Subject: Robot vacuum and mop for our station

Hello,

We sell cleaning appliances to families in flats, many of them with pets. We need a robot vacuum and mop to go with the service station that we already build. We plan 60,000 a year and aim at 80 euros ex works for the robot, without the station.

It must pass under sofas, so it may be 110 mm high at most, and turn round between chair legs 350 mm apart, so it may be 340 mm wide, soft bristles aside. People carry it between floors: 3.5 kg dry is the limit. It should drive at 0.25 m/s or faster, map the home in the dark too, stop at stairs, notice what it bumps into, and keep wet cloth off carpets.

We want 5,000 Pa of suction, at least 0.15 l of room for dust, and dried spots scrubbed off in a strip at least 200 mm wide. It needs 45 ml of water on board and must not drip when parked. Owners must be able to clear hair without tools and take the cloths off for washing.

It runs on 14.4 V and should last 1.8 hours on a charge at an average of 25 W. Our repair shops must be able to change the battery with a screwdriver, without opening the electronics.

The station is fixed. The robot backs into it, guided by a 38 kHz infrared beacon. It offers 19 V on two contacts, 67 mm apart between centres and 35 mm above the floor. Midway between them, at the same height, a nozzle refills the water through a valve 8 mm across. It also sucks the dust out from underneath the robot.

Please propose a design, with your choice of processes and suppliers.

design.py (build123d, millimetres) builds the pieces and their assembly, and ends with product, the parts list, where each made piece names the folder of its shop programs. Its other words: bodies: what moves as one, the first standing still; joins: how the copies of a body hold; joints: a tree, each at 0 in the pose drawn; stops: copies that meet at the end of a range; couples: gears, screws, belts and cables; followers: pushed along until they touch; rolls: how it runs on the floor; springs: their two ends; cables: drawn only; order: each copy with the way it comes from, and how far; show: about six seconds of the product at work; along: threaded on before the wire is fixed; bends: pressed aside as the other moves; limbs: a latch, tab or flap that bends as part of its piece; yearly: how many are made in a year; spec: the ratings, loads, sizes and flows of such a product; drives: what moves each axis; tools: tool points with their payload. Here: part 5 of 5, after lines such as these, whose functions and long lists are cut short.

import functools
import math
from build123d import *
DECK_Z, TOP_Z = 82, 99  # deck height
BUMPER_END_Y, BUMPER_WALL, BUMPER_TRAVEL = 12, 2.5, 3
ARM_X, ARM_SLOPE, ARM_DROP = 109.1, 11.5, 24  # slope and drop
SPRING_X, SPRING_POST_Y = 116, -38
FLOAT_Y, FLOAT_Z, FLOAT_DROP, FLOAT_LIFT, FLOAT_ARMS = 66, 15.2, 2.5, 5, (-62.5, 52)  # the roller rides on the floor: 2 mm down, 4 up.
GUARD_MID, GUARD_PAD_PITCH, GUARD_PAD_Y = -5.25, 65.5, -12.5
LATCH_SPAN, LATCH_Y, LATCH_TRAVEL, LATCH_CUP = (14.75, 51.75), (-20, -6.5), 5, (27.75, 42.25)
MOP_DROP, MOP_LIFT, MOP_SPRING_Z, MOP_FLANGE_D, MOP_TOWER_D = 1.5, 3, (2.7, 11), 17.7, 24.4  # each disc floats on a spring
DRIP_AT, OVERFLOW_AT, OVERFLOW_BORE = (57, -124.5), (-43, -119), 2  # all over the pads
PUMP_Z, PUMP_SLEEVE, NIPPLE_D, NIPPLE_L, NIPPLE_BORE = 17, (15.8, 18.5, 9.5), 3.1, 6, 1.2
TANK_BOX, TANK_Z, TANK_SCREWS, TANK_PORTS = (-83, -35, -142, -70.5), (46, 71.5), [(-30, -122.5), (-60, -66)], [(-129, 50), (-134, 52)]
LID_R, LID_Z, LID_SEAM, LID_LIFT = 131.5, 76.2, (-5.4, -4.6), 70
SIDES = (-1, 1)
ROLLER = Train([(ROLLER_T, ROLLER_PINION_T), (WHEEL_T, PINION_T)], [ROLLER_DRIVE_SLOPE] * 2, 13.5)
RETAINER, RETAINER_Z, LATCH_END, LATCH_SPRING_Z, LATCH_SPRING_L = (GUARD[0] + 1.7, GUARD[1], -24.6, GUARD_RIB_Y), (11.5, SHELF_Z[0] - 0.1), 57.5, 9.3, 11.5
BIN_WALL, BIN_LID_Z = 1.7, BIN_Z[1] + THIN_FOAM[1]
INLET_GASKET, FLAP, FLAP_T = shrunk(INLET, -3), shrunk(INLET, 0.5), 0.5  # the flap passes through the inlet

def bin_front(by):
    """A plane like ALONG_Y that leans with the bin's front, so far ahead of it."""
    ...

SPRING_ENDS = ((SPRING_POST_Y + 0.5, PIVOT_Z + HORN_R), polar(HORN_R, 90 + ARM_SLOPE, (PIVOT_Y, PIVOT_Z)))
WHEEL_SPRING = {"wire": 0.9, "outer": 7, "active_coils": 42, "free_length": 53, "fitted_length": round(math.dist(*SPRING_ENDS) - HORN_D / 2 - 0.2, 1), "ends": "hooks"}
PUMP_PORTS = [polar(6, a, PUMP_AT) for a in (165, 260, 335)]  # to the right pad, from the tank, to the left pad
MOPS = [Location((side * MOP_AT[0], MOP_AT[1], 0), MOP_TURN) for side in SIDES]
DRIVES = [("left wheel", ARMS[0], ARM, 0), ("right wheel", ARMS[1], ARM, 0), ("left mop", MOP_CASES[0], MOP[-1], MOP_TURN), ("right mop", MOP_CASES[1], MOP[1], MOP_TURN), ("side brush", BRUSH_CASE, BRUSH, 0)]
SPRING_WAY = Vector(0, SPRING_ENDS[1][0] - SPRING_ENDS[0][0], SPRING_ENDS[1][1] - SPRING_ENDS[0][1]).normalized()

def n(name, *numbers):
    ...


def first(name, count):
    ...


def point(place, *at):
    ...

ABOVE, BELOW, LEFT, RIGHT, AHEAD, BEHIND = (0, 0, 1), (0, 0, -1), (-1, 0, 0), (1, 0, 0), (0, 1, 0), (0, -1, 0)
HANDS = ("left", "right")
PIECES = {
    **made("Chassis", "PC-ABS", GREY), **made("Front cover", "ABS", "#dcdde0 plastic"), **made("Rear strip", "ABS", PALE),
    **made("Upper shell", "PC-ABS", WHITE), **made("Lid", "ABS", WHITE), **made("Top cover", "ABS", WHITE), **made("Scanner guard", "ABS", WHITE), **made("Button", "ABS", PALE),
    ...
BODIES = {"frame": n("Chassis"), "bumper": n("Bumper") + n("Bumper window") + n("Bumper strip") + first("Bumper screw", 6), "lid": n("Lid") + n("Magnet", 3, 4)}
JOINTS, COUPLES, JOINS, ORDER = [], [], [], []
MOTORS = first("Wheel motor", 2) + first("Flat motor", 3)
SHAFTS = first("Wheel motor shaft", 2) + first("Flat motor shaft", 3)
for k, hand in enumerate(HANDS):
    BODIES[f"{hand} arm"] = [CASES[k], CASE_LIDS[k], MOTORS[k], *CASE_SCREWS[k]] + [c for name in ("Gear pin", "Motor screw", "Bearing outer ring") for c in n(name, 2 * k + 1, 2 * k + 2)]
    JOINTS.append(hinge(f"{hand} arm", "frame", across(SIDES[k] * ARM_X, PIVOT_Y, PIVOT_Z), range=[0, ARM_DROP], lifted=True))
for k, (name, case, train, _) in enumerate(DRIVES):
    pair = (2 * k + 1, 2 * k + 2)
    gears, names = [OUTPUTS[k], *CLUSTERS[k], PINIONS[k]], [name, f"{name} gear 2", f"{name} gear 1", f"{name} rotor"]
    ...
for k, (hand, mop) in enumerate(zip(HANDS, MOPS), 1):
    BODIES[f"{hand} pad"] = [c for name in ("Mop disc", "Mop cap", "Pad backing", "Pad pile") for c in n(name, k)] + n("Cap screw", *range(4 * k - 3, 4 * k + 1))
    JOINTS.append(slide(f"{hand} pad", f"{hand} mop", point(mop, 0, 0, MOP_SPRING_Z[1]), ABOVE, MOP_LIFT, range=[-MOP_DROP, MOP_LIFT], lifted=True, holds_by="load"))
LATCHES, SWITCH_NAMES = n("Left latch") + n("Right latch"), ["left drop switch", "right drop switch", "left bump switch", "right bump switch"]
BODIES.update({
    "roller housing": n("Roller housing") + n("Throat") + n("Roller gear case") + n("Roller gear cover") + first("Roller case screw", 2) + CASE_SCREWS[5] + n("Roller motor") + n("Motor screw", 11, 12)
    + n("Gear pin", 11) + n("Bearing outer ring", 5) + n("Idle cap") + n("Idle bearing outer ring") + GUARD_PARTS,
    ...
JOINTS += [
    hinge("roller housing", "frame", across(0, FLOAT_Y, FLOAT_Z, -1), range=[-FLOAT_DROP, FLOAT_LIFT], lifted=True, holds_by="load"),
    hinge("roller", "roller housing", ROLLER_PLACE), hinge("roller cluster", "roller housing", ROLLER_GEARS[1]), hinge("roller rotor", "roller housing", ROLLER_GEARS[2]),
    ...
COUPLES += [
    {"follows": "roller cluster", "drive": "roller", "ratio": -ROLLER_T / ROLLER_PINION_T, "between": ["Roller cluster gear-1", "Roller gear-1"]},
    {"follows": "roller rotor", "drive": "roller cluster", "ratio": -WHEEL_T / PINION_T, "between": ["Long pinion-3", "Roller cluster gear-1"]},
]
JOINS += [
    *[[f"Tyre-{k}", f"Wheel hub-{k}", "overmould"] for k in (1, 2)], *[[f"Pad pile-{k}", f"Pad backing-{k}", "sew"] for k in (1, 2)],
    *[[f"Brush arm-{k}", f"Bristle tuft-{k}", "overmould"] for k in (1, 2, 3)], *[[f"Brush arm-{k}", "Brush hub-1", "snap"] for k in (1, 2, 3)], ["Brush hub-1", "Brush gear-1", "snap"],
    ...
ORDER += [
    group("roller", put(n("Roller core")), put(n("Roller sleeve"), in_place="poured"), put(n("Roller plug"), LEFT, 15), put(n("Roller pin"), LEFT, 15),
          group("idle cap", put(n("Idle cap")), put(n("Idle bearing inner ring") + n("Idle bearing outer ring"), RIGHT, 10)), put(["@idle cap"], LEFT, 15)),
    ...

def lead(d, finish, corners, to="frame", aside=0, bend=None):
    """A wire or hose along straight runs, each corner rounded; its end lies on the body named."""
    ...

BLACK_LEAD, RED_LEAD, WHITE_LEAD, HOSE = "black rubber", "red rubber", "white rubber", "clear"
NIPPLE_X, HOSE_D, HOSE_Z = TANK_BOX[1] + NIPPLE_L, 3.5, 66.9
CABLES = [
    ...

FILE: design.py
    lead(HOSE_D, HOSE, [(*PUMP_PORTS[2], 54), (*PUMP_PORTS[2], 66), (34, -134, HOSE_Z), (-13.5, -133, HOSE_Z), (-13.5, -132, 36), (-35, -130, 34), (-DRIP_AT[0], DRIP_AT[1], 34), (-DRIP_AT[0], DRIP_AT[1], 22)]),
    lead(5, HOSE, [(*OVERFLOW_AT, TANK_Z[0] - NIPPLE_L), (*OVERFLOW_AT, 22)]),
]

EFFICIENCY = 0.9  # of each spur stage
product = {
    "name": "Robot vacuum and mop",
    "yearly": 60000,
    "pieces": PIECES,
    "bodies": BODIES,
    "joins": JOINS,
    "joints": JOINTS,
    "couples": COUPLES,
    "stops": [
        *[stop for k, hand in enumerate(HANDS, 1) for stop in (
            {"joint": f"{hand} arm", "at": 0, "between": [f"Swing arm-{k}", f"{hand.title()} wheel pod-1"]},
            {"joint": f"{hand} arm", "at": ARM_DROP, "between": [f"Swing arm-{k}", "Chassis-1"]},
            {"joint": f"{hand} pad", "at": -MOP_DROP, "between": [f"Mop disc-{k}", f"Mop stem-{k}"]},
            {"joint": f"{hand} pad", "at": MOP_LIFT, "between": [f"Mop cap-{k}", f"Mop stem-{k}"]},
            {"joint": f"{hand} latch", "at": 0, "between": [LATCHES[k - 1], "Roller guard-1"]},
            {"joint": f"{hand} latch", "at": LATCH_TRAVEL, "between": [LATCHES[k - 1], "Roller guard-1"]})],
        {"joint": "roller housing", "at": -FLOAT_DROP, "between": ["Roller housing-1", "Rear strip-1"]},
        {"joint": "roller housing", "at": FLOAT_LIFT, "between": ["Roller housing-1", "Upper shell-1"]},
        {"joint": "bumper", "at": 0, "between": ["Bumper strip-1", "Chassis-1"]},
        {"joint": "bumper", "at": BUMPER_TRAVEL, "between": ["Bumper-1", "Chassis-1"]},
        {"joint": "lid", "at": 0, "between": ["Lid-1", "Upper shell-1"]},
        {"joint": "bin", "at": 0, "between": ["Dust bin-1", "Upper shell-1"]},
    ],
    "followers": [{"joint": name, "between": [f"Switch lever-{k}", pusher], "toward": -1} for k, (name, pusher) in enumerate(zip(SWITCH_NAMES, first("Swing arm", 2) + n("Bumper") * 2), 1)],
    "springs": [
        *[{"copy": f"Wheel spring-{k}", "from": ["frame", [side * SPRING_X, *SPRING_ENDS[0]]], "to": [f"{hand} arm", list(Vector(side * SPRING_X, *SPRING_ENDS[0]) + SPRING_WAY * WHEEL_SPRING["fitted_length"])]} for k, (hand, side) in enumerate(zip(HANDS, SIDES), 1)],
        *[{"copy": f"Latch spring-{k}", "from": [f"{hand} latch", [GUARD_MID + side * LATCH_END, sum(LATCH_Y) / 2, LATCH_SPRING_Z]], "to": ["roller housing", [GUARD_MID + side * (LATCH_END + LATCH_SPRING_L), sum(LATCH_Y) / 2, LATCH_SPRING_Z]]} for k, (hand, side) in enumerate(zip(HANDS, SIDES), 1)],
        *[{"copy": f"Mop spring-{k}", "from": [f"{hand} pad", point(mop, 0, 0, MOP_SPRING_Z[0])], "to": [f"{hand} mop", point(mop, 0, 0, MOP_SPRING_Z[1])]} for k, (hand, mop) in enumerate(zip(HANDS, MOPS), 1)],
    ],
    "bends": [["Bumper spring-1", "Bumper-1"], ["Throat-1", "Inlet duct-1"], ["Inlet gasket-1", "Dust bin-1"], ["Filter gasket-1", "Fan duct-1"]],
    "limbs": [{"name": "flap", "of": "Inlet flap-1", "box": [[FLAP[0] - 1, -16, FLAP[2] - 1], [FLAP[1] + 1, -12, FLAP[3]]],
               "at": point(bin_front(-BIN_WALL - FLAP_T / 2).location, 0, FLAP[3], 0), "axis": list(LEFT), "range": [-60, 70]}],
    "rolls": {"along": [0, 1, 0], "wheels": [["left wheel", "Tyre-1"], ["right wheel", "Tyre-2"], ["caster roller", "Caster roller-1"]]},
    "drives": [
        *[{"joint": name, "by": [MOTORS[k], SHAFTS[k]], "rated": round(rated * train.ratio * EFFICIENCY**3, 3), "peak": round(peak * train.ratio * EFFICIENCY**3, 2), "speed": speed}
          for k, ((name, _, train, _), (rated, peak, speed)) in enumerate(zip(DRIVES, [(0.008, 0.012, 490)] * 2 + [(0.003, 0.01, 960)] * 2 + [(0.003, 0.01, 1200)]))],
        {"joint": "roller", "by": ["Roller motor-1", "Roller motor shaft-1"], "rated": round(0.008 * ROLLER.ratio * EFFICIENCY**2, 3), "peak": 0.1, "speed": 7800},
        {"joint": "scanner", "by": ["Scanner base-1", "Scanner head-1"], "rated": 0.002, "peak": 0.005, "speed": 1980},
        {"joint": "fan", "by": ["Fan housing-1", "Fan impeller-1"], "rated": 0.012, "peak": 0.02, "speed": 120000},
    ],
    "tools": [{"on": "Dust bin-1", "at": [0, -35, 50], "payload_kg": 0.2}],
    "cables": CABLES,
    "order": ORDER,
    "show": [
        {"move": {"roll": 350, "left mop": 1080, "right mop": -1080, "side brush": 1440, "roller": -3600, "scanner": 1800, "fan": 7200}, "seconds": 3, "steady": True},
        {"move": {"bumper": BUMPER_TRAVEL, "roller housing": 3, "left pad": MOP_LIFT, "right pad": MOP_LIFT}, "seconds": 0.4},
        {"move": {"bumper": 0, "roller housing": 0, "left pad": 0, "right pad": 0, "roll": 200, "caster": 180, "left mop": 1440, "right mop": -1440, "side brush": 2160, "scanner": 2520}, "seconds": 1.2},
        {"move": {"lid": LID_LIFT}, "seconds": 0.8},
        {"move": {"bin": 55}, "seconds": 0.8},
    ],
    "spec": {"size": [None, None, TOP_Z], "grams": 3100, "volts": 14.4, "watts": 25, "run_hours": 1.8,
             "flows": [{"of": "air", "bar": 0.05, "in": [-11, -2, 29], "out": [8, -143, 55], "open": {"flap": 70}, "bore": 10}]},
}
